**Background**

A firm rents small handling cells to assembly workshops and training centres. Its units change site often, are run by beginners and get driven into fixtures. It needs a six-axis bench-top industrial arm with a two-jaw air gripper, to move small parts between trays, fixtures and machines.

**Goals**

- Carry 3 kg at the tool flange, in any pose.
- Reach at least 600 mm from the shoulder's pitch axis to the flange face.
- Turn at least 280° about the base, and turn the tool at least 300° each way.
- Move every joint at 240°/s or faster.
- Return to a taught point within 0.05 mm.
- If control is lost, no joint may wind up its wiring.
- Every joint can be set to zero again on site without measuring equipment.
- Wear parts of the drives can be changed without re-terminating a wire.

**Constraints**

- 100 arms a year.
- The maker is a small machine builder. Two fitters assemble with hand tools and an arbor press, and there is no hardened production tooling.
- The arm bolts to the firm's bench plates: four M10 on a 165 mm square, with two 6 mm dowels 62 mm ahead of the centre and 176 mm apart.
- Base and fixed connectors stay within 250 mm wide and 350 mm deep.
- Two people lift it: 35 kg at most.
- The tool flange follows ISO 9409-1-31.5-4-M5.
- The firm's control cabinet feeds six 200 V AC servo axes, 1,200 W together, and 24 V for holding brakes. Air comes at 5 bar in two 4 mm tubes.
- It works indoors on dry benches, eight hours a day, protected to IP30.

The designer's answer:

## Reach sets the links, and the links set the load

The upper arm is 290 mm long. The forearm's roll axis lies 95 mm above the elbow pivot, and the wrist centre is 270 mm ahead of it. The flange stands 106 mm beyond that. Straight out, this gives 290 + √(95² + 270²) + 106 = 682 mm, with the elbow at −70.6° of its −71°. At 600 mm the arm therefore still has a bent elbow and can steer.

The worst case is the arm level and stretched. The payload alone puts 3 × 9.81 × 0.682 = 20 N m on the shoulder. With the links' own weight I estimate 75 N m at J2, 28 at J3 and 4 at J5.

## Four choices that shape the arm

| Choice | Taken | Why the other loses |
|---|---|---|
| J1 motor | Beside the axis, with a belt to a hollow reducer | On the axis it fills the bore, and fourteen leads and tubes must pass the joint outside, through 320° |
| J2 motor | On the axis, straight into the reducer | Beside it, a motor 126 mm long must lie in the turret's bell, where the harness rises |
| Upper arm | Two prongs, with a bearing on each side | On one prong the forearm's weight hangs beside the arm and twists it, which hurts repeatability |
| Links | Castings | A solid block for the upper arm, 130 × 136 × 414 mm, weighs 20 kg; the finished link with its drive is about 7 kg |

The J2 choice has a price: the motor's tail passes through the near prong, so the cover there stands 141 mm from the middle plane. The harness goes round that motor on a smooth drum.

## What each joint needs and gets

Strain wave reducers suit the repeatability target because they have almost no backlash. I take 65% efficiency for reducer and belt, and a motor peak of three times its rating. J2, for example, gets 1.27 × 100 × 0.65 = 82.6 N m, taken as 82. The reducer's own limit applies where it is lower.

| Joint | Gravity, N m | Motor | Reduction | Rated / peak, N m | Speed, °/s |
|---|---|---|---|---|---|
| J1 | 0 | 400 W | 100 | 82 / 204 | 270 |
| J2 | 75 | 400 W | 100 | 82 / 204 | 270 |
| J3 | 28 | 200 W | 100 | 40 / 82 | 270 |
| J4 | 4 | 100 W | 80 × 40/30 | 22 / 43 | 335 |
| J5 | 4 | 50 W | 80 × 40/30 | 7.8 / 23 | 335 |
| J6 | depends on the part held | 50 W | 80 | 7.8 / 23 | 450 |

The motors add up to the cabinet's 1,200 W. J4 has 100 W because a 50 W motor gives only 0.16 × 40/30 = 0.21 N m at the reducer's input, and the seals of a hollow unit may take much of that.

At J1 and J2 twelve M4 screws of grade 12.9 clamp the output. At 6 kN each and a friction of 0.15 on a 57 mm circle they hold 12 × 6,000 × 0.15 × 0.0285 = 308 N m, against a peak of 204. A diamond pin only clocks the link.

The reducers alone locate J2, J3 and J5. The bearings on the near side slide on their journals, so the two sides do not fight each other.

## Leads that survive the twist

Power and encoder leads, two air tubes, a user cable and an earth wire run inside as far as the forearm. Acetal sleeves line the spinning bores of J1 and J4. At both joints a free loop lies between two ties, with at least 450 mm of lead. Within the controller's limits it twists by 160 / 0.45 = 356° a metre at most.

J5 has a free turn of lead round its axis. Only two short air tubes cross J6, outside, where they are easy to change.

## Pieces for 100 arms a year

| Pieces | Material | Process | What it asks of the shape |
|---|---|---|---|
| Base, turret, upper arm, elbow, forearm, wrist | A356 | Sand cast, milled | 1.2° draft, walls from about 5 mm, 2 mm of stock on seats |
| Side support, motor, rear and user plates | 6061-T6 | Milled | Flat faces, rounded pockets |
| Turntable, reducer pulleys, J2 adapter, trunnion, J5 cap, gripper adapter and mount | 6061-T6 | Turned, then drilled or milled | Round about one axis |
| Stub shaft, tool flange | C45 | Turned | The same |
| J5 input shaft | 42CrMo4 | Turned, hardened, ground | Plain journals; a seal lip runs on it |
| Cable sleeves | Acetal | Turned, slit | Flared ends |
| Upper arm covers | ABS | Thermoformed | Sloping sides, open back |
| Elbow cover | ABS | Injection moulded | One long draw; slides for the side openings |
| Forearm and wrist covers, cable drum, lead guard | PA12 | Powder printed | Posts and tube bridges in one piece |
| Bottom plate, shield, lid, straps, guides | 6061-T6 | Laser cut | Flat |

The elbow cover is too deep for its width to form evenly from sheet, so it gets the one injection mould, a short-run tool. Motors, reducers, belts, bearings, seals and the gripper are bought. A small board in the base gathers the encoder leads and keeps their turn counts from a lithium cell, which is changed from outside.

## Beginners, collisions and lost zeros

J1 to J5 meet urethane buffers just past the controller's limits. At J1 the peak torque alone puts 204 / 0.075 = 2.7 kN on the stop, which is a pair of M12 screw heads. In a runaway the energy of the swinging arm comes on top. Whether the buffers and stops of J1 to J5 bear that isn't shown; it has to be worked out from the links' inertia and top speed before release. J6 has no stop.

To zero a joint, the fitter lays a 4 mm key into a pair of notches across it; J5 takes a 4 mm pin. J6 has a stepped key, laser cut from ground 4 mm steel plate, because its two notches lie 9.5 mm apart in radius, with the reducer's flange between them. Keys and pin come with the arm.

## Building it and opening it again

1. The base gets its J1 reducer, motor, belt and turntable; then the turret goes on.
2. The J2 reducer goes into the turret, and the upper arm is bolted to its output.
3. The elbow, with its J4 drive inside, is bolted to the J3 output on the far prong. The side support then closes the fork.
4. The J2 motor then enters the shoulder through the side support's 95 mm bore, and the cable drum goes round it. With the cover, the drum and the guard over the motor's leads off, the motor comes out the same way; the bearing and harness stay in place.
5. Forearm, wrist, J5 drive and gripper follow. The harness is drawn through each joint one plug at a time.

A new J1 belt passes over the unscrewed panel sockets. For a J4 belt the leads are drawn back out of the sleeve. No plug is taken apart. The brakes sit in the motors, so before a motor or belt comes off, the links beyond it must lie where they cannot fall:

- **J3:** the upper arm stands upright and the forearm is lowered to the joint's limit of 70°. From there it can settle only 2° more, onto its buffer.
- **J4 and J5:** the forearm lies level and the gripper hangs straight down.
- **J2:** a prop must carry the links, and it is missed. The motor's adapter leaves 3.5 mm in the 95 mm bore, too little for a 5 mm lead, except under its flat. The harness lies there only with the upper arm about upright, where a push can tip the links either way. A prop that holds them both ways has to be worked out.

## Check against the brief

| Target | Verdict |
|---|---|
| 3 kg at the flange | To be tested: J2 carries an estimated 75 of 82 N m; with so little in hand, the moment must first be worked out again from weighed links |
| 600 mm reach | Met: 682 mm |
| 280° at the base, 300° each way at the tool | Met: 320° and 360° |
| 240°/s | To be tested under load: the slowest joints are set to 270°/s, with their motors at 4,500 rpm |
| 0.05 mm | To be tested |
| No wound-up wiring | To be tested: J1 to J5 have stops, whose impact load is still to be worked out, and no wire crosses J6 |
| Zeroing on site | To be tried: every joint has a notch pair or pin holes, and J6 its own stepped key |
| Wear parts without re-terminating | To be tried on the first arm; J2 first needs its prop |
| 100 a year without hardened tooling | Met by the processes chosen; not costed |
| Two fitters, hand tools, arbor press | Not shown: the bearing rings of J2, J3 and J5 go in with their links already on the arm, out of the press's reach; a draw screw or another order has to be worked out |
| Bench plate and tool flange | Met: four 11 mm holes on a 165 mm square, two 6 mm dowel holes 62 mm ahead and 176 mm apart; four M5 on a 31.5 mm circle, 40 mm spigot, 20 mm recess, 5 mm pin hole |
| 250 × 350 mm | Met: 204 × 302 mm with sockets and air fittings |
| 35 kg | To be weighed: 27.4 kg is the estimate, and a sum link by link gives 30.5 |
| Cabinet and air | Met: 1,200 W, 200 V, 24 V brakes, two 4 mm tubes at 5 bar |
| Eight-hour duty | To be tested: the J2 motor sits warm under its cover |
| IP30 | To be tested; the elbow cover's front gap is under 1 mm |

Three more weak spots stay open:

- **3 kg in the jaws:** held level it asks 3 × 9.81 × 0.226 = 6.7 N m of J5. With the weight of wrist and gripper that takes practically the whole rating, so heavy parts should be carried with the gripper pointing down. The jaws press with only 34 N each, which at a friction of 0.15 holds 2 × 34 × 0.15 = 10 N, or about 1 kg, with nothing in hand. On a moving arm I want a factor of four, which leaves 10 / 4 = 2.5 N, or 0.25 kg; heavier parts must have jaws that reach under them. These are missed: their shape follows the part, so the buyer must first name the heavier parts.
- **Elbow fully bent:** the rolling forearm passes the prongs with an estimated 2 mm to spare, and less at the stop. Sand castings can use that up, so the gap has to be worked out with their tolerances and measured on the first ones. If it closes, the prongs' inner edges must be bevelled.
- **J6 without a stop:** a runaway would tear the two short air tubes; their ends would whip and the jaws let go. Against the whipping, a normally closed two-way 24 V valve comes with the arm. The installer puts it in the air supply, ahead of the gripper's own valve, and wires it so that the stop button shuts it. It does not vent the gripper, but after every stop the grip fades as the trapped air leaks away, and the part can fall. Keeping the grip is missed: it takes piloted check valves at the gripper, with a hand release. Which valves suit the M5 ports, and how each gets its pilot air from the other tube, has to be worked out.

The model that follows has no such jaws, check valves or J2 prop yet; they must be added and tried under load before its release. The shut-off valve, the keys and the pin are loose and not drawn; the valve must be tried with the gripper by then too.

design.py (build123d, millimetres) builds the pieces and their assembly, and ends with product, the parts list, where each made piece names the folder of its shop programs. Its other words: bodies: what moves as one, the first standing still; joins: how the copies of a body hold; joints: a tree, each at 0 in the pose drawn; couples: gears, screws, belts and cables; cables: drawn only; order: each copy with the way it comes from, and how far; show: about six seconds of the product at work; stands: false if it is held, hung or bolted down; mounted: what a wall, door or bench holds; yearly: how many are made in a year; spec: the ratings, loads, sizes and flows of such a product; drives: what moves each axis; tools: tool points with their payload. Part 1 of 5:

FILE: design.py
import functools
import math
from bisect import bisect
from dataclasses import dataclass, replace
from itertools import accumulate

from build123d import *

# Each link has its own frame: x forward, y along the pitch axes, z up. "Near" is -y, "far" is +y.

SHOULDER_Z, UPPER_ARM, ELBOW_RISE, FOREARM = 320, 290, 95, 270
POSE = {"J1": 9, "J2": 33, "J3": 16, "J4": 10, "J5": -58, "J6": -22}
RANGE = {"J1": (-160, 160), "J2": (-105, 105), "J3": (-71, 70), "J4": (-160, 160), "J5": (-120, 120), "J6": (-360, 360)}  # the controller's limits

DRAFT, STOCK, WALL, THIN = 1.2, 2, 6, 5
PILOT, LEAD = 2, 0.5  # depth of a centring recess; lead-in chamfer
PITCH = {2.5: 0.45, 3: 0.5, 4: 0.7, 5: 0.8, 6: 1, 8: 1.25, 10: 1.5, 12: 1.75}
CLEAR = {3: 3.4, 4: 4.5, 5: 5.5, 6: 6.6, 10: 11}

# Base
BASE_R, BASE_WAIST, BASE_H, BASE_ROOM, BASE_FLOOR = 100, 97, 200, 92, 10
FLARE_Z = (138, 166)
FOOT, FOOT_H, FOOT_R, FOOT_BOLTS = 204, 21, 14, 165
BOX_X, BOX_W, BOX_H, BOX_R = -175, 124, 156, 12
J1_SEAT, DECK_Z = 188, 180

# Turret, about the J2 axis
TURRET_Z, RIM_TOP, RIM_R = BASE_H + 1 - SHOULDER_Z, -94, 7
HEAD_R, HEAD_W = 65, 60
NECK = [(-98, 91, 91, 2), (-88, 76, 74, 2.2), (-78, 61, 61, 2.8), (-66, 50, 56, 3.6), (-54, 47, 55, 4), (-36, 48, 55, 4)]  # z, half depth, half width, fullness

# Upper arm, about the J2 axis
ARM_R, ARM_TIP_R, ARM_WAIST = 65, 59, (-52, 150)
ARM_IN, ARM_OUT = 62, 74
ARM_BOX = [(24, 58), (72, 148), (36, 190)]  # half outline of the box between the prongs; its lower slope clears the turret at the J2 stops
BOX_KNEE = 122  # from this height the box's front leans back, so that the forearm can roll with J3 at its stop
COVER_Y, COVER_WALL, COVER_EDGE, SEAM = 88.5, 2.5, 7, 0.6
DRUM_R, DRUM_Y, BOSS_R, BOSS_Y, BOSS_Z = 51, 141, 43, 99, 136
RIDGE_W, RIDGE_Y = 52, 118

# Elbow, about the J4 axis above J3
ELBOW_FRONT, ELBOW_W, ELBOW_H, ELBOW_BEVEL = 88, 60.4, 61.1, 10
TAIL_X, TAIL_R = -92, 65
FRAME_W, FRAME_TOP, FRAME_REAR, LUG_R = 56.5, 54.5, -35, 57
FRAME_BEVEL = FRAME_W + FRAME_TOP - 8  # y + z on the casting's upper edges
LIP_X, LIP_TOP, LIP_BEVEL = 72, 57.8, 106.6  # a lip on the casting closes the cover's open front to 1 mm
NOTCH_X, NOTCH_Y, NOTCH_W, NOTCH_Z = -27, 18, 17, 57
COVER_TAPER, COVER_KEEL, BLEND = 0.55, 8, 6  # slope of the cover's top and sides, and of its underside; radius on both edges of a cover's bevel
TAIL_Z = ELBOW_H - TAIL_R - (ELBOW_FRONT - TAIL_X) * math.tan(math.radians(COVER_TAPER))

# Forearm, in the elbow's frame
FORE_REAR, FORE_H, NOSE_R, FORE_W, FORE_BEVEL = 93, 58, 52, 56, 10
FORE_COVER_Y = {-1: 69, 1: 73}  # near and far
WINDOW_X, WINDOW_W, WINDOW_R = 178, 40, 14
UNDER_SCOOP = 41  # from this height the motor room's front wall leans back, so that a full wall stays under the scoop

# Wrist, about its centre
WRIST_W, J6_SEAT, WRIST_REAR = 38, 80, -40
WRIST = [(-45, 43, 37, 4), (-22, 52, 40, 5.5), (0, 54, 41, 6), (24, 49, 41, 5), (52, 41, 40, 3), (85, 38.5, 38.5, 2.1)]  # x, half height, half width, fullness
WRIST_TAIL = [(-76, 29, 31, 3.6), (-66, 34.5, 34, 3.8), (-54, 39.5, 36, 4), (WRIST_REAR, 45, 37.6, 4.3)]

LOW, HIGH = (Align.CENTER, Align.CENTER, Align.MIN), (Align.CENTER, Align.CENTER, Align.MAX)
ALONG_X = Plane(origin=(0, 0, 0), x_dir=(1, 0, 0), z_dir=(0, 1, 0))
ALONG_Z = Plane(origin=(0, 0, 0), x_dir=(0, 0, 1), z_dir=(0, 1, 0))


def side(y):
    """The sketch plane at y, with x and z as its axes."""
    return Plane.XZ.offset(-y)


def brick(x, y, z, r=0, along=Axis.Z):
    """A block between two limits on each axis, its edges along one axis rounded."""
    solid = Solid.make_box(x[1] - x[0], y[1] - y[0], z[1] - z[0], Plane((x[0], y[0], z[0])))
    return solid.fillet(r, solid.edges().filter_by(along)) if r else solid


def rod(axis, d, span, at=(0, 0)):
    """A cylinder along "X", "Y" or "Z"."""
    k = "XYZ".index(axis)
    return Solid.make_cylinder(d / 2, span[1] - span[0], Plane((*at[:k], span[0], *at[k:]), z_dir=[float(i == k) for i in range(3)]))


def prism(outline, y0, y1, taper=0):
    """A side view drawn out from y0 to y1; a taper narrows it on the way."""
    face = (side(y0) * outline).face()
    if not taper:
        return Solid.extrude(face, (0, y1 - y0, 0))
    face = face if face.normal_at().Y * (y1 - y0) > 0 else -face
    return Solid.extrude_taper(face, (0, y1 - y0, 0), taper)


def drafted(outline, half_width):
    """A side view drawn out both ways from the parting at y = 0."""
    return prism(outline, 0, half_width, DRAFT).fuse(prism(outline, 0, -half_width, DRAFT)).solid()


def panel(x, z, r=0):
    """A rectangle between two limits on each axis, as a face."""
    face = Face(Wire.make_polygon([(x[0], z[0]), (x[1], z[0]), (x[1], z[1]), (x[0], z[1])]))
    return face.fillet_2d(r, face.vertices()) if r else face


def inset(outline, by):
    return Face(outline.face().outer_wire().offset_2d(-by, kind=Kind.INTERSECTION))


def section(x, high, wide, n):
    """The outline across X at x. n: 2 an ellipse, 6 nearly square. Both halves lean in from the parting by twice the draft."""
    edges, lean = [], math.tan(math.radians(2 * DRAFT)) * wide
    for way in (1, -1):
        turns = [k * math.pi / 400 for k in range(401)]
        rise = [abs(math.sin(t)) ** (2 / n) if 0 < k < 400 else 0 for k, t in enumerate(turns)]
        fine = [Vector(x, (high - lean * r) * math.copysign(abs(math.cos(t)) ** (2 / n), math.cos(t)), way * wide * r) for t, r in zip(turns, rise)]
        run = [0, *accumulate((b - a).length for a, b in zip(fine, fine[1:]))]
        spots = [(bisect(run, s := run[-1] * k / 12) - 1, s) for k in range(1, 12)]
        points = [fine[0], *(fine[i] + (fine[i + 1] - fine[i]) * ((s - run[i]) / (run[i + 1] - run[i])) for i, s in spots), fine[-1]]
        ways = [Vector(0, -lean, k * way * wide).normalized() * (run[-1] / 12) for k in (1, -1)]
        edges.append(Edge.make_spline(points, ways, parameters=list(range(13)), scale=False))
    return Wire(edges)


def flow(rows, at, wall=0):
    """A smooth body lofted through rows; with wall, the room inside it."""
    return Solid.make_loft([at * section(x, high - wall, wide - wall, n) for x, high, wide, n in rows])


def hull(a, ra, b, rb):
    """Where the two outer tangents touch circle a and circle b: (left on a, left on b, right on b, right on a), seen from a."""
    way, open_ = math.atan2(b[1] - a[1], b[0] - a[0]), math.acos((ra - rb) / math.dist(a, b))
    return [(c[0] + r * math.cos(way + s * open_), c[1] + r * math.sin(way + s * open_)) for c, r, s in ((a, ra, 1), (b, rb, 1), (b, rb, -1), (a, ra, -1))]


def polar(r, degrees, about=(0, 0)):
    return about[0] + r * math.cos(math.radians(degrees)), about[1] + r * math.sin(math.radians(degrees))




def point(face, level, spot=(0, 0)):
    """The point at a level along the face's axis; spot holds the other two coordinates."""
    k = "XYZ".index(face[1])
    return Vector(*spot[:k], level, *spot[k:])


def outward(face):
    return point(face, float(face[0] + "1"))


def frame(face, level, spot=(0, 0)):
    """A place whose z points out of the face."""
    return Plane(point(face, level, spot), x_dir=point(face, 0, (1, 0)), z_dir=outward(face)).location


def ring(pcd, count, start=0, about=(0, 0)):
    return tuple(polar(pcd / 2, start + 360 * k / count, about) for k in range(count))


def grid(us, vs):
    return tuple((u, v) for u in us for v in vs)


@dataclass(frozen=True)
class Holes:
    """Like holes in one face. kind: drill, tap, ream, bore (H7), mill (round pocket) or sink (flat counterbore). rise: stock above the face. slant: the place of a slanted face."""

    face: str
    level: float
    spots: tuple
    d: float
    depth: float
    kind: str = "drill"
    through: bool = False
    rise: float = 0
    lead: float = 0
    slant: Location = None

    def places(self, lift=0):
        return [(self.slant or Pos()) * frame(self.face, self.level, spot) * Pos(0, 0, lift) for spot in self.spots]

    @property
    def drill_depth(self):
        """A blind hole is drilled on past its thread or its reamed length."""
        return self.depth + (0 if self.through else {"tap": 3 * PITCH.get(self.d, 0), "ream": 1}.get(self.kind, 0))

    @property
    def drill_d(self):
        return round(self.d, 1) - {"tap": PITCH.get(self.d, 0), "ream": 0.25 if self.d > 13 else 0.2}.get(self.kind, 0)

    def tools(self):
        r, low = self.d / 2, -self.depth - 0.2 * self.through
        corners = [(0, self.rise), (r + self.lead, self.rise), (r + self.lead, 0), (r, -self.lead), (r, low)]
        if self.drill_depth > self.depth:
            corners += [(self.drill_d / 2, low), (self.drill_d / 2, -self.drill_depth)]
        corners = list(dict.fromkeys([*corners, (0, corners[-1][1])]))
        tool = Solid.revolve(Face(Wire.make_polygon([(x, 0, z) for x, z in corners])), 360, Axis.Z).clean()
        return [place * tool for place in self.places()]


@dataclass(frozen=True)
class Flat:
    """A milled face or pocket between limits on the face's two other axes."""

    face: str
    level: float
    u: tuple
    v: tuple
    rise: float
    r: float = 0

    def tools(self):
        k = "XYZ".index(self.face[1])
        spans = [self.u, self.v]
        spans.insert(k, sorted((self.level, self.level + self.rise * float(self.face[0] + "1"))))
        return [brick(*spans, self.r, (Axis.X, Axis.Y, Axis.Z)[k])]


@dataclass(frozen=True)
class Seal:
    """An NBR O-ring. Its groove squeezes it by about a quarter, and is 77% full at most."""

    bore: float
    cord: float = 1.5

    @property
    def depth(self):
        return {1: 0.75, 1.5: 1.15}[self.cord]

    @property
    def width(self):
        return self.cord + 0.5

    @property
    def radius(self):
        return (self.bore + self.cord) / 2

    def step(self, face, level):
        """The ring's seat in the mouth of a bore, round the spigot that goes in."""
        return Holes(face, level, CENTRE, self.bore + 3 * self.cord - 0.5, self.depth, "mill")


@dataclass(frozen=True)
class Groove:
    """An O-ring's groove in a face, about the axis."""

    face: str
    level: float
    seal: Seal

    def places(self, lift=0):
        return [frame(self.face, self.level) * Pos(0, 0, lift)]

    def tools(self):
        outer, inner = (rod("Z", 2 * self.seal.radius + way * self.seal.width, (-self.seal.depth, 0)) for way in (1, -1))
        return [place * outer.cut(inner).solid() for place in self.places()]


def cut(*features):
    for feature in features:
        add(feature.tools(), mode=Mode.SUBTRACT)


def turned(*corners):
    """Adds a body of revolution about z from its half section (radius, z)."""
    add(Solid.revolve(Face(Wire.make_polygon([(r, 0, z) for r, z in corners])), 360, Axis.Z))


CENTRE = ((0, 0),)



@dataclass(frozen=True)
class Reducer:
    """A strain wave unit. Its flange seats on z = 0, the output looks up and the input end down.

    Sizes 17 to 25 have the flanges, bores, lengths and threads of the stock hollow units, but are ordered with a dowel hole and with the
    output's rim standing 3 out of the housing, not 1, as a spigot. Size 25 is the high-torque grade; J6 has a unit with a wide output.
    J2 and J6 have the kind for direct motor mounting: its wave generator has no bearings of its own, and rides on the motor's shaft on an Oldham hub.
    J5 has the short, open kind, which comes with neither input bearings nor seals; low, in_d and in_pcd are there those of the J5 input shaft.
    """

    size: int
    ratio: int
    rated: float
    peak: float
    od: float
    flange: float
    pcd: float
    count: int
    screw: int
    body: float
    depth: float
    out_z: float
    low: float
    bore: float
    shaft: float
    out_d: float
    out_pcd: float
    out_count: int
    out_screw: int
    in_d: float
    in_pcd: float
    grams: tuple
    tip: float = 0  # where the motor's shaft ends in a directly driven unit
    back_pcd: float = 0  # of twelve threads round its open back, for a motor's adapter
    in_count: int = 6

    @property
    def outputs(self):
        return Holes("+Z", self.out_z, ring(self.out_pcd, self.out_count, 180 / self.out_count), self.out_screw, self.out_screw + 3, "sink")

    @property
    def dowel(self):
        """Diameter and length of the diamond pin that clocks the link on the output; its shank is pressed into the link, its head stands in the output."""
        return {4: (5, 12), 3: (3, 10)}[self.out_screw]

    def dowel_hole(self, face, level, depth, about=(0, 0)):
        """The link's hole for that pin."""
        return Holes(face, level, ring(self.out_pcd, 1, 0, about), self.dowel[0] - TIGHT, depth, "ream", True)

    @property
    def inputs(self):
        return Holes("-Z", self.low, ring(self.in_pcd, self.in_count), 3, 4.5, "sink")

    @property
    def mouth(self):
        """The open back of a directly driven unit, which its wave generator passes."""
        return self.out_d - 6

    @property
    def back_threads(self):
        return [Holes("-Z", -self.depth, ring(self.back_pcd, 12), self.screw, 9, "sink")] if self.back_pcd else []


SIZE_25 = Reducer(25, 100, 87, 204, 115, 9, 102, 12, 4, 90, 27.5, 21, -33.5, 29, 35, 76, 57, 12, 4, 42, 35.5, (1428, 420, 200))
SIZE_20 = Reducer(20, 100, 40, 82, 95, 8, 84, 12, 3, 74, 25.5, 19, -31.5, 21, 26, 62, 46, 8, 4, 34, 27.5, (938, 276, 120))
SIZE_17 = Reducer(17, 80, 22, 43, 84, 7, 74, 12, 3, 64, 28.5, 20, -35.5, 19, 24, 54, 40, 12, 3, 32, 25.5, (680, 200, 120))
SHORT_14 = Reducer(14, 80, 7.8, 23, 70, 6, 62, 8, 3, 54, 0, 23.5, -7.5, 0, 11, 45, 34, 8, 3, 14, 8, (215, 140, 30), in_count=3)
SIZE_14 = Reducer(14, 80, 7.8, 23, 74, 7, 64, 8, 3, 54, 32, 13, -44, 8, 16, 53, 47, 6, 3, 0, 0, (330, 142, 48), -28)
DIRECT_25 = replace(SIZE_25, low=-36, bore=14, shaft=26, grams=(950, 420, 130), tip=-15, back_pcd=80)
WAVE, WAVE_WEB = (6, 16), 5  # how far under a reducer's flange its wave generator lies; the web that the shaft's end screw clamps
SHORT_RECESS, SHORT_WAVE, SHORT_WEB, SHORT_PLATE = (48, 1.5), (34, 9.5, 15.5), 4, 16  # the short unit: the recess in its back; its wave generator's diameter, faces and web; where its output closes
SHORT_SCREWS = Holes("+Z", SHORT_WAVE[1] + SHORT_WEB, ring(21, 4), CLEAR[3], SHORT_WEB, through=True)
BIG_SEAL, ADAPTER_SEAL, PILOT_SEAL, CAP_SEAL, WEB_SEAL = Seal(54), Seal(67), Seal(31, 1), Seal(51), Seal(22)  # they close the grease rooms of J2, J5 and J6


@dataclass(frozen=True)
class Servo:
    """An AC servo motor with brake and encoder. Its face lies on z = 0 and the shaft looks up; both plugs push on to the encoder's cap from +x."""

    watts: int
    torque: float
    square: float
    pcd: float
    screw: int
    flange: float
    pilot: float
    shaft: float
    shaft_l: float
    key: float
    lengths: tuple  # stator, brake, encoder
    plug: str
    grams: tuple  # stator, brake, encoder, rotor

    @property
    def bolts(self):
        return ring(self.pcd, 4, 45)

    @property
    def end_thread(self):
        return Holes("+Z", self.shaft_l, CENTRE, self.key, 2 * self.key + 1, "sink")

    @property
    def key_top(self):
        return self.shaft / 2 + 0.4 * self.key

    @property
    def keyway(self):
        return self.shaft / 2 + 0.46 * self.key

    def socket(self, kind):
        """The place of the power or the encoder plug: z points out of the motor's side, and y toward its shaft."""
        _, wide, long, _ = PLUGS[self.plug]
        return frame("+X", self.square / 2, ((wide / 2 + 1.5) * (1 if kind == "power" else -1), 1 + long / 2 - sum(self.lengths)))


PLUGS = {"Large": (9, 13, 18, 2.6), "Small": (7, 9, 14, 2.1)}  # height, width, length; height of the lead
W400 = Servo(400, 1.27, 60, 70, 4, 6, 50, 14, 30, 5, (72, 32, 22), "Large", (900, 420, 90, 290))
W200 = Servo(200, 0.64, 60, 70, 4, 6, 50, 14, 30, 5, (58, 32, 22), "Large", (640, 420, 90, 200))
W100 = Servo(100, 0.32, 40, 46, 3, 5, 30, 8, 25, 3, (58, 28, 20), "Small", (350, 160, 50, 100))
W50 = Servo(50, 0.16, 40, 46, 3, 5, 30, 8, 25, 3, (44, 28, 20), "Small", (250, 160, 50, 70))


@dataclass(frozen=True)
class Belt:
    """A round-tooth belt stage: the reducer's pulley, the motor's pulley and the belt's own teeth; how deep the first sinks its screws."""

    pitch: int
    width: int
    driven: int
    driver: int
    teeth: int
    well: float = 3.5

    @property
    def form(self):
        """Land inside the pitch line, back outside it, groove depth and width, face between flanges, flange thickness, hub diameter and length, set screw."""
        return {5: (0.572, 1.168, 2.16, 3.2, 11, 1.5, 28, 8, 5), 3: (0.381, 0.799, 1.28, 2, 7.5, 1.2, 20, 7.5, 4)}[self.pitch]

    def radius(self, teeth):
        return teeth * self.pitch / (2 * math.pi)

    @property
    def centres(self):
        b = self.pitch * (self.teeth - (self.driven + self.driver) / 2)
        return (b + math.sqrt(b * b - 8 * (self.radius(self.driven) - self.radius(self.driver)) ** 2)) / 4

    @property
    def slant(self):
        return math.asin((self.radius(self.driven) - self.radius(self.driver)) / self.centres)

    @property
    def collar(self):
        return 1.5 if self.pitch == 5 else 1

    @property
    def middle(self):
        """From the reducer's input end to the belt's middle."""
        return self.collar + self.form[4] / 2


J1_BELT, J3_BELT, J4_BELT, J5_BELT = Belt(5, 9, 30, 30, 55, 0), Belt(5, 9, 30, 30, 90), Belt(3, 6, 40, 30, 61), Belt(3, 6, 40, 30, 120)
J2_BEARING, J3_BEARING, J5_BEARING = (100, 116, 8), (60, 78, 10), (40, 52, 7)
CAP_BEARING, TIP_BEARING, SHAFT_SEAL = (15, 24, 5), (8, 16, 5), (14, 22, 4)  # 6802, 688 and the lip seal on the J5 input shaft
COUPLING_PILOT, SLIP = 1.5, 0.04  # depth of the recess on a reducer's input end; what a centring spigot is under size
TIGHT = 0.03  # what a hole is under size that holds a dowel
DIAMOND_PLAY, DIAMOND_LAND = 0.05, 0.25  # the head of a diamond pin: what it is under size, and the width of its two lands as a share of the diameter
RING_TIGHT = {"J2": 0.06, "J3": 0.025, "J5": 0.025}  # the same for a bearing's outer ring, which goes in with retaining compound; the fit alone holds to 70 C round the J2 and J6 motors
JOURNAL_PLAY, FLOAT = 0.02, 0.5  # the reducers locate the joints: each support bearing slides on its journal, so far clear of the shoulder
NOTCH, NOTCH_L = 4, 6  # each axis is zeroed by a key laid into a pair of notches, J5 by a pin of that size

# J1, in the base
J1_OUT = J1_SEAT + SIZE_25.out_z
J1_MOTOR_X, J1_MOTOR_Z, BIG_PLATE = -J1_BELT.centres, 133, (64, 88, 6)
BIG_SLOTS = grid((-22, 22), (-38, 38))
TABLE_D, TABLE_PLAY, TABLE_H, RIM_PCD = 184, 0.2, 10, 170
TABLE_TOP = J1_OUT - PILOT + TABLE_H
J1_SLEEVE, SLEEVE_NECK = (27, 23, 80, 20, 47, 36), 12  # outside, bore, length, the bundle in its liner, collar, bolt circle
J1_STOP_PCD, J1_STOP_TURN, J1_STOP_Z = 150, 60, 194  # the head of an M12 screw meets the buffer on another at 162 degrees each way
HATCH, HATCH_T, HATCH_Z = ((-97, 74), (-54, 54)), 1.5, 4
RIB_Z, RIB_SCREWS, RIB_EARTH = 70, grid((38, 50), (0,)), ((63, 0),)
BASE_TIE = (38, -33)  # where the harness is tied in the base, off the axis
PORT, PANEL, PANEL_R, PANEL_T = ((-46, 46), (22, 137)), ((-58, 58), (10, 145)), 8, 8
BOARD, BOARD_Z, BOARD_RISE = (88, 46, 1.6), 112, 12
BOARD_HOLES, CELL_X, CELL_PEGS = grid((-40, 40), (-19, 19)), 21, 16.95  # the pegs of the holder for a 2/3 A cell, which faces the rear plate
CELL_WINDOW, LID_SCREWS = (28, 48), grid((0,), (-28.5, 28.5))
BOARD_PLUGS = {f"J{k + 1}": (-29 + 17 * (k % 3), 8 - 12 * (k // 3)) for k in range(6)} | {"trunk": (-14, -16)}
SOCKETS, SOCKET_D, SOCKET_FLANGE, SOCKET_BOLTS = {"power": (-24, 46), "signal": (24, 46)}, 32, 42, 33
AIR_PORTS, EARTH, OUTER_EARTH = grid((-36, -22), (78,)), (-6, 76), (0, 17)

# J2 and J3
J2_OUT = ARM_IN + PILOT
J2_SEAT, J2_WALL, J2_OPENING = J2_OUT - SIZE_25.out_z, 29, 112
J2_BACK, J2_MOTOR_Y = J2_SEAT - DIRECT_25.depth, J2_SEAT + DIRECT_25.tip - W400.shaft_l
J3_SEAT, J3_MOTOR_Z, J3_MOTOR_Y = 38, UPPER_ARM - J3_BELT.centres, 53.5
J3_OUT, J3_WEB, J3_BOSS_R = J3_SEAT - SIZE_20.out_z, 11, 48.5
J2_RING_TURN = 15  # the turn of the reducer's bolt ring
J2_BUFFER, J2_BUFFER_AT = (30, 17, 8, 12), 44  # diameter, height, stud and its length; how far up the box's slopes. They meet the turret at 106 degrees
J3_STOP_R, J3_STOP_PIN, SUPPORT_BOSS_R, TRUNNION_BORES = 47.5, (10, 24), 56, (95, 48)
TRUNNION_D, TRUNNION_T, TRUNNION_PCD = 80, 4, 71  # the flange of the J3 trunnion
DRUM_BORE, DRUM_WALL, DRUM_EARS = 78, 1.6, grid((-53, 53), (0,))  # the cable drum round the J2 motor
GUARD_GAP, GUARD_WALL, GUARD_W, GUARD_WAY = 1.6, 1.2, 36, 23  # the guard over that motor's own leads: its room in the drum, its floor, its width and its channel's
GUARD_PEG, GUARD_PEGS = (3, 6), grid((W400.square / 2 + 2.1,), (-14.5, 14.5))
STRAP_Z, STRAP_X, STRAP_RISE, DUCT_Y = (196, 226), 34, 5, -66

# J4, J5 and J6
J4_OUT = FORE_REAR + PILOT
J4_SEAT, J4_MOTOR_X, SMALL_PLATE_T = J4_OUT - SIZE_17.out_z, 16, 5
J4_MOTOR, J4_SLOTS = polar(J4_BELT.centres, 45), ((-8, 42), (42, -8))
J4_SLEEVE, FORE_WALL = (18, 15, 77, 12.5, 34, 27), 103
J4_STOP_R = 50  # the head of an M5 screw meets the buffer on another at 167 degrees each way
J5_STOP_R, J5_STOP_PIN, J5_ZERO = 39.5, (6, 14), 40
J5_SEAT, J5_MOTOR_Y, J5_DROP = 46, 44, 26
J5_MOTOR = (FOREARM - math.sqrt(J5_BELT.centres ** 2 - J5_DROP ** 2), -J5_DROP)
J5_SLOTS = grid((-27, 27), (0,))
J5_OUT = J5_SEAT + SHORT_14.flange - SHORT_14.out_z
J6_MOTOR_X, J6_OUT = J6_SEAT + SIZE_14.tip - W50.shaft_l, J6_SEAT + SIZE_14.out_z
J6_WALL = 12  # under the motor's screws, whose holes end blind in it
GROMMETS = {"Base": (30, 24, 2, 37, 2.2, J1_SLEEVE[3]), "Guide": (25, 19, 2, 31, 2, J4_SLEEVE[3])}  # hole, bore, wall, flange and its thickness, the bundle in it
BUFFERS = {"J1": (30, 18, 12), "J3": (13, 0, 9), "J4": (14, 8.5, 5), "J5": (9, 0, 4.5)}  # urethane rings and plugs of the stops: outside, bore, height
BUFFER_GRIP = 0.03  # by this share a ring's bore is under size and a plug over size
TABLE_EARTH, TABLE_CLIP = (-66, 0), (-45.5, -10.5)
TRAY_FLOOR, TRAY_EARTH, TRAY_CLIP, WRIST_CLIP, WRIST_EARTH = -J5_SEAT, (194, -8), (212, 12), (76, 5.5), (-23, 32)

# User plate, tool flange and gripper
USER_AT, USER, USER_Z, USER_HOLE = (135, 25), (46, 46), 55.5, (34, 34)
USER_SOCKET_Y, USER_AIR = -8, grid((-7, 7), (8,))
FLANGE_D, FLANGE_DISC, FLANGE_T, FLANGE_SINK = 57, 7, 13, 3.5
ISO_PCD, ISO_SPIGOT, ISO_RECESS = 31.5, 40, 20  # ISO 9409-1-31.5-4-M5
FLANGE_X = J6_OUT + FLANGE_T
ADAPTER_D, ADAPTER_T, STEM_D, STEM_L = 42, 5, 22, 34
SHANK_D, SHANK_L, SET_SCREW_Z, CROSS_PIN, CROSS_PIN_Z = 14, 20, 28, (4, 20), 20
MOUNT_NECK, MOUNT_D, MOUNT_L, MOUNT_T = 17, 34, 26, 5
GRIPPER_X, GRIPPER, JAW_TRAVEL = FLANGE_X + STEM_L + MOUNT_L, (48, 28, 43), 5
GRIPPER_PORTS, GRIPPER_BOLTS = (9, 35), grid((0,), (-12.5, 12.5))


def notch(face, level, rim, depth=NOTCH_L, about=(0, 0), across=False):
    """A zero notch that runs from a face along a link's outside; its floor lies at rim on the face's first axis, or across on its second."""
    spans = [sorted((about[across] + rim, about[across] + rim + math.copysign(8, rim))), (about[not across] - NOTCH / 2, about[not across] + NOTCH / 2)]
    return Flat(face, level - depth * float(face[0] + "1"), *map(tuple, spans[::-1] if across else spans), depth + 0.5, 1.6)


@dataclass(frozen=True)
class StopSlot:
    """An arc in a side face for a stop pin of diameter pin, which meets the buffer at each end after swing degrees from the middle."""

    face: str
    level: float
    about: tuple
    r: float
    middle: float
    swing: float
    pin: float
    buffer: tuple

    @property
    def ends(self):
        half = self.swing + 2 * math.degrees(math.asin((self.pin + self.buffer[0]) / 4 / self.r))
        return self.middle - half, self.middle + half

    @property
    def seats(self):
        return Holes(self.face, self.level, tuple(polar(self.r, a, self.about) for a in self.ends), self.buffer[0], self.buffer[2], "mill", rise=0.5)

    def tools(self):
        way = float(self.face[0] + "1")
        with BuildSketch(mode=Mode.PRIVATE) as slot:
            SlotArc(Edge.make_three_point_arc(*[polar(self.r, a, self.about) for a in (self.ends[0], self.middle, self.ends[1])]), self.pin + 1)
        return [prism(slot.face(), self.level + 0.5 * way, self.level - self.buffer[2] * way), *self.seats.tools()]


def buffer_seat(way):
    """The place of a J2 buffer on the front (1) or rear (-1) slope of the upper arm's box."""
    start, end = (Vector(way * x, 0, z) for x, z in ARM_BOX[:2])
    along, draft = (end - start).normalized(), math.tan(math.radians(DRAFT))
    out = Vector(way * along.Z, 0, -way * along.X)
    return Plane(start + along * J2_BUFFER_AT - out * ARM_IN * draft, along, out - Vector(0, draft, 0)).location


BASE_CUTS = dict(
    sole=Flat("-Z", 0, (BOX_X - 10, 110), (-110, 110), 5),
    hatch=Flat("-Z", HATCH_Z, (HATCH[0][0] - 4, HATCH[0][1] + 12), (-68, 68), HATCH_Z, 10),
    hatch_screws=Holes("-Z", HATCH_Z, grid((-55, 50), (-62, 62)), 4, BASE_FLOOR - HATCH_Z, "tap", True),
    bolts=Holes("-Z", 0, grid((-FOOT_BOLTS / 2, FOOT_BOLTS / 2), (-FOOT_BOLTS / 2, FOOT_BOLTS / 2)), CLEAR[10], FOOT_H, through=True),
    dowels=Holes("-Z", 0, grid((62,), (-88, 88)), 6, 10, "ream", lead=LEAD),
    posts=Holes("-Z", J1_MOTOR_Z + BIG_PLATE[2], tuple((J1_MOTOR_X + u, v) for u, v in BIG_SLOTS), 20, 0, "sink", rise=STOCK + 1),
    motor_screws=Holes("-Z", J1_MOTOR_Z + BIG_PLATE[2], tuple((J1_MOTOR_X + u, v) for u, v in BIG_SLOTS), 5, 12, "tap"),
    rib=Holes("-Z", RIB_Z, RIB_SCREWS + RIB_EARTH, 20, 0, "sink", rise=STOCK + 1),
    rib_screws=Holes("-Z", RIB_Z, RIB_SCREWS, 4, 8, "tap", True),
    earth=Holes("-Z", RIB_Z, RIB_EARTH, 4, 8, "tap", True),
    top=Flat("+Z", BASE_H, (-105, 105), (-105, 105), 5),
    seat=Holes("+Z", J1_SEAT + STOCK, CENTRE, 126, STOCK, "mill", rise=J1_STOP_Z - J1_SEAT),
    bore=Holes("+Z", J1_SEAT, CENTRE, SIZE_25.body, 12, "bore", True, lead=LEAD),
    reducer_screws=Holes("+Z", J1_SEAT, ring(SIZE_25.pcd, 12), 4, 12, "tap", True),
    stop_seat=Holes("+Z", J1_STOP_Z, ring(J1_STOP_PCD, 1, J1_STOP_TURN + 180), 32, 0, "sink", rise=STOCK + 1),
    stop=Holes("+Z", J1_STOP_Z, ring(J1_STOP_PCD, 1, J1_STOP_TURN + 180), 12, J1_STOP_Z - DECK_Z, "tap", True),
    zero=notch("+Z", BASE_H, 2.5 - BASE_R),
    bolt_seats=Holes("+Z", FOOT_H, grid((-FOOT_BOLTS / 2, FOOT_BOLTS / 2), (-FOOT_BOLTS / 2, FOOT_BOLTS / 2)), 20, 3, "sink", rise=3),
    rear=Flat("-X", BOX_X, (-70, 70), (-6, BOX_H + 6), 4),
    panel_screws=Holes("-X", BOX_X, grid((-52, 52), (17, 76, 135)), 4, 8, "tap"),
)
TURRET_CUTS = dict(
    sole=Flat("-Z", TURRET_Z, (-105, 105), (-105, 105), 5),
    recess=Holes("-Z", TURRET_Z, CENTRE, TABLE_D, TABLE_TOP - SHOULDER_Z - TURRET_Z, "bore", lead=LEAD),
    screws=Holes("-Z", TABLE_TOP - SHOULDER_Z, ring(RIM_PCD, 4), CLEAR[5], 12, through=True),
    dowel=Holes("-Z", TABLE_TOP - SHOULDER_Z, ring(RIM_PCD - 8, 1, 45), 6, 6, "ream", lead=LEAD),
    stop_room=Holes("-Z", TABLE_TOP - SHOULDER_Z, ring(J1_STOP_PCD, 1, J1_STOP_TURN), 14, 3.5, "sink"),
    screw_seats=Holes("+Z", TABLE_TOP - SHOULDER_Z + 10, ring(RIM_PCD, 4), 10, 6.5, "sink", rise=6),
    far=Flat("+Y", HEAD_W, (-70, 70), (-66, 70), STOCK + 0.5),
    seat=Holes("+Y", HEAD_W, CENTRE, SIZE_25.od + 2, HEAD_W - J2_SEAT, "mill"),
    bore=Holes("+Y", J2_SEAT, CENTRE, SIZE_25.body, J2_SEAT - J2_WALL, "bore", True, lead=LEAD),
    reducer_screws=Holes("+Y", J2_SEAT, ring(SIZE_25.pcd, 12, J2_RING_TURN), 4, 8.5, "tap"),
    near=Flat("-Y", -HEAD_W, (-70, 70), (-66, 70), STOCK + 0.5),
    opening=Holes("-Y", -HEAD_W, CENTRE, J2_OPENING, 2 * J2_BEARING[2], "mill", True),
    bearing=Holes("-Y", -HEAD_W, CENTRE, J2_BEARING[1] - RING_TIGHT["J2"], J2_BEARING[2], "bore", lead=LEAD),
    j1_zero=notch("-Z", TURRET_Z, 2.5 - BASE_R),
    j2_zero=notch("+Y", HEAD_W, 3.5 - HEAD_R),
)
SUPPORT_BOLTS, SUPPORT_DOWEL, COVER_POSTS = grid((-40, 40), (112, 148)), (40, 130), grid((-44, 44), (53, 253))
FAR_POSTS = COVER_POSTS + grid((-38, 38), (92, 183))  # four more keep the far cover off the J3 motor's pulley
J3_AT = ((0, UPPER_ARM),)
ARM_CUTS = dict(
    far=Flat("+Y", ARM_OUT, (-70, 70), (-70, 355), STOCK + 0.5),
    well=Flat("+Y", J3_MOTOR_Y, (-45.5, 45.5), (J3_MOTOR_Z - 35, J3_MOTOR_Z + 35), ARM_OUT - J3_MOTOR_Y, 7),
    motor_screws=Holes("+Y", J3_MOTOR_Y, tuple((v, J3_MOTOR_Z + u) for u, v in BIG_SLOTS), 5, 11.5, "tap"),
    posts=Holes("+Y", ARM_OUT, COVER_POSTS, 3, ARM_OUT - ARM_IN, "tap", True),
    middle_posts=Holes("+Y", ARM_OUT, FAR_POSTS[len(COVER_POSTS):], 3, 7.5, "tap"),
    near=Flat("-Y", -ARM_IN, (-70, 70), (50, 195), STOCK + 0.5),
    support_screws=Holes("-Y", -ARM_IN, SUPPORT_BOLTS, 6, 15, "tap"),
    dowel=Holes("-Y", -ARM_IN, (SUPPORT_DOWEL,), 6 - TIGHT, 8, "ream", lead=LEAD),
    pilot=Holes("-Y", ARM_IN, CENTRE, SIZE_25.out_d, PILOT, "bore", lead=0.3),
    datum=Holes("+Y", ARM_OUT, CENTRE, 20, ARM_OUT - ARM_IN, "bore", True),  # the pilot is cut true to this bore
    output_screws=Holes("+Y", ARM_OUT, SIZE_25.outputs.spots, CLEAR[4], ARM_OUT - J2_OUT, through=True),
    output_dowel=SIZE_25.dowel_hole("+Y", ARM_OUT, ARM_OUT - ARM_IN),
    j2_zero=notch("+Y", ARM_OUT, 3.5 - HEAD_R, ARM_OUT - ARM_IN + 0.5),
    j3_zero=notch("+Y", ARM_OUT, 3.5 - ARM_TIP_R, ARM_OUT - ARM_IN + 0.5, J3_AT[0]),
    front_buffer=Holes("+Z", 0, CENTRE, J2_BUFFER[2], 14, "tap", True, rise=0.5, slant=buffer_seat(1)),
    rear_buffer=Holes("+Z", 0, CENTRE, J2_BUFFER[2], 14, "tap", True, rise=0.5, slant=buffer_seat(-1)),
    seat=Holes("-Y", J3_SEAT - STOCK, J3_AT, 2 * J3_BOSS_R + 5, STOCK, "mill", rise=0.5),
    bore=Holes("-Y", J3_SEAT, J3_AT, SIZE_20.body, ARM_OUT - J3_SEAT, "bore", True, lead=LEAD),
    reducer_screws=Holes("-Y", J3_SEAT, ring(SIZE_20.pcd, 12, 0, J3_AT[0]), 3, 9, "tap"),
)
SUPPORT_CUTS = dict(  # the J2 journal locates the plate and a dowel in a slot clocks it; the J3 trunnion finds its own place in a wide hole
    j2_bore=Holes("-Y", -ARM_OUT, CENTRE, TRUNNION_BORES[0], ARM_OUT - HEAD_W + J2_BEARING[2], "mill", True, lead=2.5),
    j3_seat=Holes("-Y", -ARM_OUT, J3_AT, TRUNNION_D + 1, TRUNNION_T, "mill"),
    j3_bore=Holes("-Y", TRUNNION_T - ARM_OUT, J3_AT, J3_BEARING[0] + 1, ARM_OUT - TRUNNION_T - FRAME_W - 1, "mill", True),
    j3_screws=Holes("-Y", TRUNNION_T - ARM_OUT, ring(TRUNNION_PCD, 6, 0, J3_AT[0]), 4, ARM_OUT - TRUNNION_T - FRAME_W - 1, "tap", True),
    duct=Flat("-Y", DUCT_Y, (-28, 28), (70, STRAP_Z[1] + 18), ARM_OUT + DUCT_Y, 10),
    window=Flat("-Y", -ARM_IN + 0.5, (-24, 24), (80, 122), 0.5 - ARM_IN - DUCT_Y, 10),
    screws=Holes("-Y", -ARM_OUT, SUPPORT_BOLTS, CLEAR[6], ARM_OUT - ARM_IN, through=True),
    posts=Holes("-Y", -ARM_OUT, COVER_POSTS + grid((-STRAP_X, STRAP_X), STRAP_Z), 3, 7.5, "tap"),
    drum_screws=Holes("-Y", -ARM_OUT, DRUM_EARS, 3, 7.5, "tap"),
    earth=Holes("-Y", -ARM_OUT, ((42, 80),), 4, 8, "tap"),
    dowel=Flat("+Y", -ARM_IN - 7, (SUPPORT_DOWEL[0] - 3, SUPPORT_DOWEL[0] + 3), (SUPPORT_DOWEL[1] - 4.5, SUPPORT_DOWEL[1] + 4.5), 7, 2.5),
    stop=StopSlot("+Y", -FRAME_W - 1, J3_AT[0], J3_STOP_R, 90, 72, J3_STOP_PIN[0], BUFFERS["J3"]),
)
LUG = ((0, -ELBOW_RISE),)
SIDE_SCREWS, TOP_SCREWS = ((75, 40), (75, -50)), ((NOTCH_X, -NOTCH_Y), (NOTCH_X, NOTCH_Y), (80, 23))
LAND_X, LAND_Y, LUG_SCREW = 70, 57.7, ((-10, -33),)  # the strip that the cover's side screws bear on; its third screw on each side
ELBOW_CUTS = dict(
    far_land=Flat("+Y", LAND_Y, (LAND_X, 95), (-157, 60), STOCK),
    far=Flat("+Y", FRAME_W, (-62, LAND_X), (-157, 60), STOCK + 0.5),
    hollow=Holes("+Y", FRAME_W, LUG, 2 * J3_BOSS_R + 4, FRAME_W - J3_OUT - PILOT, "mill"),
    pilot=Holes("+Y", J3_OUT + PILOT, LUG, SIZE_20.out_d, PILOT, "bore", lead=0.3),
    shaft_room=Holes("+Y", J3_OUT, LUG, SIZE_20.shaft + 4, J3_OUT - J3_WEB + STOCK, "mill", True),
    output_screws=Holes("+Y", J3_OUT, ring(SIZE_20.out_pcd, 8, 22.5, LUG[0]), CLEAR[4], J3_OUT - J3_WEB + STOCK, through=True),
    output_dowel=SIZE_20.dowel_hole("+Y", J3_OUT, J3_OUT - J3_WEB + STOCK, LUG[0]),
    j3_zero=notch("+Y", FRAME_W, 3.5 - LUG_R, about=LUG[0]),
    far_screws=Holes("+Y", LAND_Y, SIDE_SCREWS, 3, 7, "tap"),
    far_lug_screw=Holes("+Y", FRAME_W, LUG_SCREW, 3, THIN + 0.5, "tap", True),
    near_land=Flat("-Y", -LAND_Y, (LAND_X, 95), (-157, 60), STOCK),
    near=Flat("-Y", -FRAME_W, (-62, LAND_X), (-157, 60), STOCK + 0.5),
    opening=Holes("-Y", -FRAME_W, LUG, J3_BEARING[1] - 5, 13, "mill", True),
    bearing=Holes("-Y", -FRAME_W, LUG, J3_BEARING[1] - RING_TIGHT["J3"], J3_BEARING[2], "bore", lead=LEAD),
    web=Holes("-Y", J3_WEB - STOCK, LUG, 62, STOCK, "mill", rise=0.5),
    stop=Holes("-Y", -FRAME_W, ((0, J3_STOP_R - ELBOW_RISE),), J3_STOP_PIN[0] - TIGHT, 16, "ream", True, lead=0.3),
    near_screws=Holes("-Y", -LAND_Y, SIDE_SCREWS, 3, 7, "tap"),
    near_lug_screw=Holes("-Y", -FRAME_W, LUG_SCREW, 3, THIN + 0.5, "tap", True),
    front=Flat("+X", ELBOW_FRONT - 1, (-62, 62), (-66, 62), 3.5),
    seat=Holes("+X", J4_SEAT + STOCK, CENTRE, SIZE_17.od + 2, STOCK, "mill", rise=0.5),
    bore=Holes("+X", J4_SEAT, CENTRE, SIZE_17.body, 10, "bore", True, lead=LEAD),
    reducer_screws=Holes("+X", J4_SEAT, ring(SIZE_17.pcd, 12), 3, 6.5, "tap"),
    j4_stop=Holes("+X", ELBOW_FRONT - 1, ((J4_STOP_R, 0),), 5, 10, "tap"),
    j4_zero=notch("+X", ELBOW_FRONT - 1, 3 - ELBOW_H, across=True),
    rear=Flat("-X", FRAME_REAR, (-70, 70), (-44, 66), 3.5, 10),
    pads=Holes("-X", J4_MOTOR_X + SMALL_PLATE_T, J4_SLOTS, 14, 0, "sink", rise=STOCK + 0.5),
    motor_screws=Holes("-X", J4_MOTOR_X + SMALL_PLATE_T, J4_SLOTS, 4, 9, "tap"),
    bracket_screws=Holes("-X", FRAME_REAR, ((-50, 0), (-50, -20)), 3, 8, "tap"),
    earth=Holes("-X", FRAME_REAR, ((-49, 26),), 4, 8, "tap"),
    lip=Flat("+Z", LIP_TOP, (LIP_X - 5, 92), (-62, 62), 3.5),
    top=Flat("+Z", FRAME_TOP, (-62, LIP_X), (-62, 62), 3.5),
    top_screws=Holes("+Z", FRAME_TOP, TOP_SCREWS[:2], 3, 5, "tap", True),
    front_seat=Holes("+Z", LIP_TOP, TOP_SCREWS[2:], 10, LIP_TOP - FRAME_TOP + 2, "sink"),
    front_screw=Holes("+Z", FRAME_TOP - 2, TOP_SCREWS[2:], 3, 9.5, "tap", True),
)
NOSE, FORE_SCREWS = ((FOREARM, 0),), ((229, 46), (229, -46), (102, -49))
USER_SCREWS, SHIELD_SCREWS = grid((-19.5, 19.5), (-19.5, 19.5)), grid((0,), (-31, 31))
FORE_CUTS = dict(
    far=Flat("+Y", FORE_W, (85, 328), (-63, 63), STOCK + 0.5),
    far_seat=Holes("+Y", J5_SEAT + STOCK, NOSE, SHORT_14.od + 2, STOCK, "mill", rise=0.5),
    reducer_screws=Holes("+Y", J5_SEAT, ring(SHORT_14.pcd, 8, 0, NOSE[0]), 3, J5_SEAT - WINDOW_W, "tap", True),
    far_bore=Holes("+Y", J5_SEAT, NOSE, SHORT_14.body, J5_SEAT - WINDOW_W, "bore", True, lead=LEAD),
    motor_seat=Flat("+Y", J5_MOTOR_Y, (J5_MOTOR[0] - 35, J5_MOTOR[0] + 35), (J5_MOTOR[1] - 23, J5_MOTOR[1] + 23), FORE_W - J5_MOTOR_Y, 5),
    motor_screws=Holes("+Y", J5_MOTOR_Y, tuple((J5_MOTOR[0] + u, J5_MOTOR[1] + v) for u, v in J5_SLOTS), 4, 8.5, "tap"),
    far_screws=Holes("+Y", FORE_W, FORE_SCREWS, 3, 7, "tap"),
    j5_zero=Holes("+Y", J5_SEAT + STOCK, ((FOREARM, J5_ZERO),), NOTCH, J5_SEAT + STOCK - WINDOW_W, "ream", True, rise=0.5),
    near=Flat("-Y", -FORE_W, (85, 328), (-63, 63), STOCK + 0.5),
    near_seat=Holes("-Y", -J5_SEAT - STOCK, NOSE, SHORT_14.od + 2, STOCK, "mill", rise=0.5),
    near_bore=Holes("-Y", -J5_SEAT, NOSE, SHORT_14.body, J5_SEAT - WINDOW_W, "bore", True, lead=LEAD),
    stub_screws=Holes("-Y", -J5_SEAT, ring(SHORT_14.pcd, 4, 45, NOSE[0]), 3, J5_SEAT - WINDOW_W, "tap", True),
    near_screws=Holes("-Y", -FORE_W, FORE_SCREWS, 3, 7, "tap"),
    j5_stop=Holes("-Y", -J5_SEAT - STOCK, ((FOREARM + J5_STOP_R, 0),), J5_STOP_PIN[0] - TIGHT, J5_SEAT + STOCK - WINDOW_W, "ream", True, rise=0.5),
    tray=Flat("-Y", TRAY_FLOOR, (TRAY_EARTH[0] - 8, TRAY_CLIP[0] + 18), (TRAY_EARTH[1] - 8, TRAY_CLIP[1] + 20), STOCK + 0.5, 5),
    tray_screws=Holes("-Y", TRAY_FLOOR, (TRAY_EARTH, TRAY_CLIP), 4, -TRAY_FLOOR - WINDOW_W, "tap", True),
    pad=Flat("-Y", 28, (FORE_WALL, FORE_WALL + 21), (-40, 40), 28 + FORE_W, 10),
    rear=Flat("-X", FORE_REAR, (-62, 62), (-63, 63), 4),
    pilot=Holes("-X", FORE_REAR, CENTRE, SIZE_17.out_d, PILOT, "bore", lead=0.3),
    shaft_room=Holes("-X", J4_OUT, CENTRE, J4_SLEEVE[5] + 6, 2, "mill"),
    sleeve=Holes("-X", J4_OUT + 2, CENTRE, J4_SLEEVE[0], FORE_WALL - J4_OUT - 2, "ream", True),
    sleeve_screws=Holes("-X", J4_OUT + 2, ring(J4_SLEEVE[5], 2), 3, FORE_WALL - J4_OUT - 2, "tap", True),
    output_dowel=SIZE_17.dowel_hole("-X", J4_OUT, FORE_WALL - J4_OUT + STOCK),
    j4_stop=Holes("-X", FORE_REAR, ((-J4_STOP_R, 0),), 5, 7, "tap", True),
    j4_zero=notch("-X", FORE_REAR, 2 - FORE_H, across=True),
    output_screws=Holes("-X", J4_OUT, SIZE_17.outputs.spots, CLEAR[3], FORE_WALL - J4_OUT, through=True),
    user_seat=Flat("+Z", USER_Z, (USER_AT[0] - USER[0] / 2 - 0.3, USER_AT[0] + USER[0] / 2 + 0.3), (USER_AT[1] - USER[1] / 2 - 0.3, USER_AT[1] + USER[1] / 2 + 0.3), 4, 3.2),
    user_screws=Holes("+Z", USER_Z, tuple((USER_AT[0] + u, USER_AT[1] + v) for u, v in USER_SCREWS), 3, 6.5, "tap", True),
    shield_screws=Holes("+X", WINDOW_X, SHIELD_SCREWS, 3, WALL, "tap", True),
)
TAIL_SCREWS = grid((0,), (-34, 34))

WRIST_CUTS = dict(
    far=Flat("+Y", WRIST_W, (-50, 90), (-58, 58), 4),
    hollow=Holes("+Y", WRIST_W, CENTRE, SHORT_14.body + 3, WRIST_W - J5_OUT - PILOT, "mill"),
    pilot=Holes("+Y", J5_OUT + PILOT, CENTRE, SHORT_14.out_d, PILOT, "bore", lead=0.3),
    relief=Holes("+Y", J5_OUT, CENTRE, 13, 1, "sink"),  # only the outer ring of the input shaft's bearing can touch the web
    web_seal=Groove("+Y", J5_OUT, WEB_SEAL),
    output_screws=Holes("+Y", J5_OUT, SHORT_14.outputs.spots, CLEAR[3], 7, through=True),
    output_dowel=SHORT_14.dowel_hole("+Y", J5_OUT, 7),
    j5_zero=Holes("+Y", WRIST_W, ((0, J5_ZERO),), NOTCH, 6, "ream"),
    clip_screw=Holes("+Y", WRIST_W, (WRIST_CLIP,), 4, 7, "tap"),
    near=Flat("-Y", -WRIST_W, (-50, 90), (-58, 58), 4),
    opening=Holes("-Y", -WRIST_W, CENTRE, J5_BEARING[1] - 4, 8.5, "mill", True),
    bearing=Holes("-Y", -WRIST_W, CENTRE, J5_BEARING[1] - RING_TIGHT["J5"], J5_BEARING[2], "bore", lead=LEAD),
    screw_seats=Holes("-Y", J5_OUT - 7, SHORT_14.outputs.spots, 6, 3, "sink"),
    stop=StopSlot("-Y", -WRIST_W, CENTRE[0], J5_STOP_R, 0, 122, J5_STOP_PIN[0], BUFFERS["J5"]),
    front=Flat("+X", J6_SEAT, (-44, 44), (-44, 44), 5.5),
    front_seal=BIG_SEAL.step("+X", J6_SEAT),
    bore=Holes("+X", J6_SEAT - BIG_SEAL.depth, CENTRE, SIZE_14.body, SIZE_14.depth + 1, "bore", lead=0.3),
    reducer_screws=Holes("+X", J6_SEAT, ring(SIZE_14.pcd, 8), 3, 7, "tap"),
    j6_zero=notch("+X", J6_SEAT, 2 - WRIST_W),
    rear=Flat("-X", WRIST_REAR, (-44, 44), (-50, 50), 5.5),
    motor_seat=Flat("-X", J6_MOTOR_X, (-22, 20.9), (-22, 22), STOCK + 0.5, 6),
    motor_seal=PILOT_SEAL.step("-X", J6_MOTOR_X),
    motor_pilot=Holes("-X", J6_MOTOR_X + PILOT_SEAL.depth, CENTRE, W50.pilot, WALL - PILOT_SEAL.depth, "bore", True, lead=0.3),
    motor_screws=Holes("-X", J6_MOTOR_X, W50.bolts, 3, 6.5, "tap"),
    tail_screws=Holes("-X", WRIST_REAR, TAIL_SCREWS, 3, 7, "tap"),
    earth=Holes("-X", WRIST_REAR, (WRIST_EARTH,), 4, 6, "tap"),
)


# ---------------------------------------------------------------- outer bodies; those of castings carry their machining stock


@functools.cache
def base_blank():
    rise = FOOT / 2 * math.tan(math.radians(DRAFT))
    low = -STOCK - rise
    with BuildPart() as blank:
        with BuildSketch(Plane.XZ):
            with BuildLine():
                Polyline((BASE_R, FLARE_Z[1]), (BASE_R, BASE_H + 8), (0, BASE_H + 8), (0, 8), (BASE_R + 1, 8), (BASE_R + 1, FOOT_H - 2.5))
                RadiusArc((BASE_R + 1, FOOT_H - 2.5), (BASE_WAIST, FOOT_H + 6), 12)
                Line((BASE_WAIST, FOOT_H + 6), (BASE_WAIST, FLARE_Z[0]))
                Spline((BASE_WAIST, FLARE_Z[0]), (BASE_R, FLARE_Z[1]), tangents=((0, 1), (0, 1)))
            make_face()
        revolve(axis=Axis.Z)
        add(drafted(panel((-FOOT, FOOT), (low, BASE_H + STOCK + rise)), FOOT / 2), mode=Mode.INTERSECT)
        foot = drafted(panel((-FOOT / 2 - 1, FOOT / 2 + 1), (low, FOOT_H)), FOOT / 2)
        add(foot.fillet(FOOT_R, [e for e in foot.edges() if abs(e.center().Y) > FOOT / 2 - 1 and abs(e.center().X) > FOOT / 4]))
        box = drafted(panel((BOX_X - STOCK - 1.5, -60), (low, BOX_H)), BOX_W / 2)
        add(box.fillet(BOX_R, [e for e in box.edges() if abs(e.center().Y) > BOX_W / 2 - 1 and e.center().Z > BOX_H - 3]))
    return blank.part.solid()


@functools.cache
def turret_blank():
    with BuildPart() as blank:
        with BuildSketch(Plane.XZ) as rim:
            Polygon((0, TURRET_Z - 8), (BASE_R, TURRET_Z - 8), (BASE_R, RIM_TOP), (0, RIM_TOP + 8), align=None)
            fillet(rim.vertices().group_by(Axis.X)[-1].sort_by(Axis.Y)[-1], RIM_R)
        revolve(axis=Axis.Z)
        add(drafted(panel((-FOOT, FOOT), (TURRET_Z - 2 * STOCK, 0)), FOOT / 2), mode=Mode.INTERSECT)
        add(flow(NECK, ALONG_Z))
        add(drafted(Face(Wire.make_circle(HEAD_R)), HEAD_W + STOCK))
    return blank.part.solid()


@functools.cache
def arm_outline():
    """Straight in front, hollowed behind."""
    tip = (0, UPPER_ARM)
    _, _, top, bottom = hull((0, 0), ARM_R, tip, ARM_TIP_R)
    back = (ARM_WAIST[0] ** 2 + ARM_WAIST[1] ** 2 - ARM_R ** 2) / (2 * (ARM_R + ARM_WAIST[0]))
    a, b = ARM_R + back, ARM_TIP_R + back
    z = (a * a - b * b + UPPER_ARM ** 2) / (2 * UPPER_ARM)
    x = -math.sqrt(a * a - z * z)
    low, high = (x * ARM_R / a, z * ARM_R / a), (x * ARM_TIP_R / b, UPPER_ARM + (z - UPPER_ARM) * ARM_TIP_R / b)
    with BuildSketch() as outline:
        with BuildLine():
            Line(bottom, top)
            ThreePointArc(top, (0, UPPER_ARM + ARM_TIP_R), high)
            ThreePointArc(high, (x + back, z), low)
            ThreePointArc(low, (0, -ARM_R), bottom)
        make_face()
    return outline.face()


@functools.cache
def arm_box_outline(knee=BOX_KNEE):
    """The front slope ends at the height knee."""
    (x0, z0), (x1, z1), top = ARM_BOX
    with BuildSketch() as box:
        Polygon((x0, z0), (x0 + (x1 - x0) * (knee - z0) / (z1 - z0), knee), top, *[(-x, z) for x, z in ARM_BOX[::-1]], align=None)
        Circle(HEAD_R + 3, mode=Mode.SUBTRACT)
        add(inset(arm_outline(), 0.6), mode=Mode.INTERSECT)
        fillet([v for v in box.vertices() if v.Y > ARM_BOX[0][1] + 10], 12)
    return box.face()


@functools.cache
def arm_blank():
    with BuildPart() as blank:
        add(prism(arm_outline(), ARM_OUT + STOCK, ARM_IN, DRAFT))
        add(prism(arm_box_outline(), ARM_IN, -ARM_IN - STOCK, DRAFT))
        add(prism(arm_box_outline(ARM_BOX[1][1]), ARM_IN, J3_MOTOR_Y - WALL, DRAFT))  # the full outline round the J3 motor's well
    return blank.part.solid()


def arm_cover_body(way, wall=0):
    """The outside of an upper arm cover on the side way; with wall, its inside."""
    top = way * (COVER_Y - wall)
    crown = lambda solid, r: solid.fillet(r, solid.edges().group_by(Axis.Y)[-1 if way > 0 else 0])
    with BuildPart() as body:
        add(crown(prism(inset(arm_outline(), wall) if wall else arm_outline(), way * (ARM_OUT + SEAM), top, 4), COVER_EDGE - wall))
        if way < 0:  # the drum over the J2 motor, the boss over the J3 motor's plugs, and the cable duct that joins them
            root = way * (COVER_Y - 4)
            add(crown(prism(Face(Wire.make_circle(DRUM_R + 4 - wall)), way * (ARM_OUT + 4), way * (DRUM_Y - wall), 3), 5 - wall))
            add(crown(prism(Pos(0, BOSS_Z) * Face(Wire.make_circle(BOSS_R + 5 - 1.06 * wall)), root, way * (BOSS_Y - wall), 20), 5 - wall))
            half, end = RIDGE_W / 2 + 1 - wall, BOSS_Z - 22
            slope = Vector(0, end - 30, RIDGE_Y + 8 - BOSS_Y).normalized()
            ramp = Plane(Vector(0, way * (RIDGE_Y + 5), 30) + Vector(0, slope.Y, -slope.Z) * wall, z_dir=(0, slope.Y, -slope.Z))
            ridge = prism(panel((-half, half), (30, end)), root, way * DRUM_Y, 4).split(ramp).solid()
            add(ridge.fillet(8 - wall, [e for e in ridge.edges() if e.length > 60 and e.center().Y < root - 5]))
    return body.part.solid()


def lean(x):
    """How far the elbow cover's walls have come in at x."""
    return (ELBOW_FRONT - x) * math.tan(math.radians(COVER_TAPER))


def soft_bevel(solid, faces, bevel, wall):
    """Bevels the rim of these side faces, all but its straight end, and blends both edges of the bevel."""
    lengthwise = lambda faces: [edge for face in faces for edge in face.edges() if edge.bounding_box().size.X > 2 * bevel]
    solid = solid.chamfer(bevel - 0.6 * wall, None, lengthwise(faces))
    return solid.fillet(BLEND - wall, lengthwise(face for face in solid.faces() if 0.5 < abs(face.normal_at().Y) < 0.9))


def tongue(centre, r, angles, end):
    """A round nose whose two tangents, from those angles, run on to a straight end at x = end."""
    starts = [polar(r, a, centre) for a in angles]
    ends = [(end, z - (end - x) / math.tan(math.radians(a))) for (x, z), a in zip(starts, angles)]
    with BuildSketch(mode=Mode.PRIVATE) as outline:
        with BuildLine():
            ThreePointArc(starts[0], polar(r, sum(angles) / 2, centre), starts[1])
            Polyline(starts[0], *ends, starts[1])
        make_face()
    return outline.face()


def elbow_cover_body(wall=0):
    """With wall, its inside, which is open to the front."""
    front, rear = ELBOW_FRONT + wall, TAIL_X - 2 * TAIL_R
    outline = tongue((TAIL_X, TAIL_Z), TAIL_R - wall, (90 + COVER_TAPER, 270 - COVER_KEEL), front)
    plan = Wire.make_polygon([(x, way * (ELBOW_W - wall - lean(x)), -100) for x, way in ((rear, -1), (front, -1), (front, 1), (rear, 1))])
    body = prism(outline, -70, 70).intersect(Solid.extrude(Face(plan), (0, 0, 200))).solid()
    sides = body.faces().sort_by(Axis.Y)
    return soft_bevel(body, (sides[0], sides[-1]), ELBOW_BEVEL, wall)


@functools.cache
def elbow_outline():
    with BuildSketch() as outline:
        Polygon((FRAME_REAR - STOCK - 1, -ELBOW_RISE), (36, -ELBOW_RISE - 42), (74, -ELBOW_H), (ELBOW_FRONT + 2, -ELBOW_H), (ELBOW_FRONT + 2, FRAME_TOP + STOCK + 1), (FRAME_REAR - STOCK - 1, FRAME_TOP + STOCK + 1), align=None)
        with Locations((0, -ELBOW_RISE)):
            Circle(LUG_R)
    return outline.face()


def bevelled(reach):
    """A long block whose upper edges are cut where y + z = reach."""
    corners = [(-200, -reach - 200, -200), (-200, reach + 200, -200), (-200, 0, reach)]
    return Solid.extrude(Face(Wire.make_polygon(corners)), (400, 0, 0))


@functools.cache
def elbow_blank():
    lip = panel((LIP_X - STOCK, ELBOW_FRONT + 2), (0, LIP_TOP + STOCK + 1))
    body, lip = (drafted(outline, FRAME_W + STOCK).intersect(bevelled(reach)).solid() for outline, reach in ((elbow_outline(), FRAME_BEVEL), (lip, LIP_BEVEL)))
    return body.fuse(lip).clean().solid()
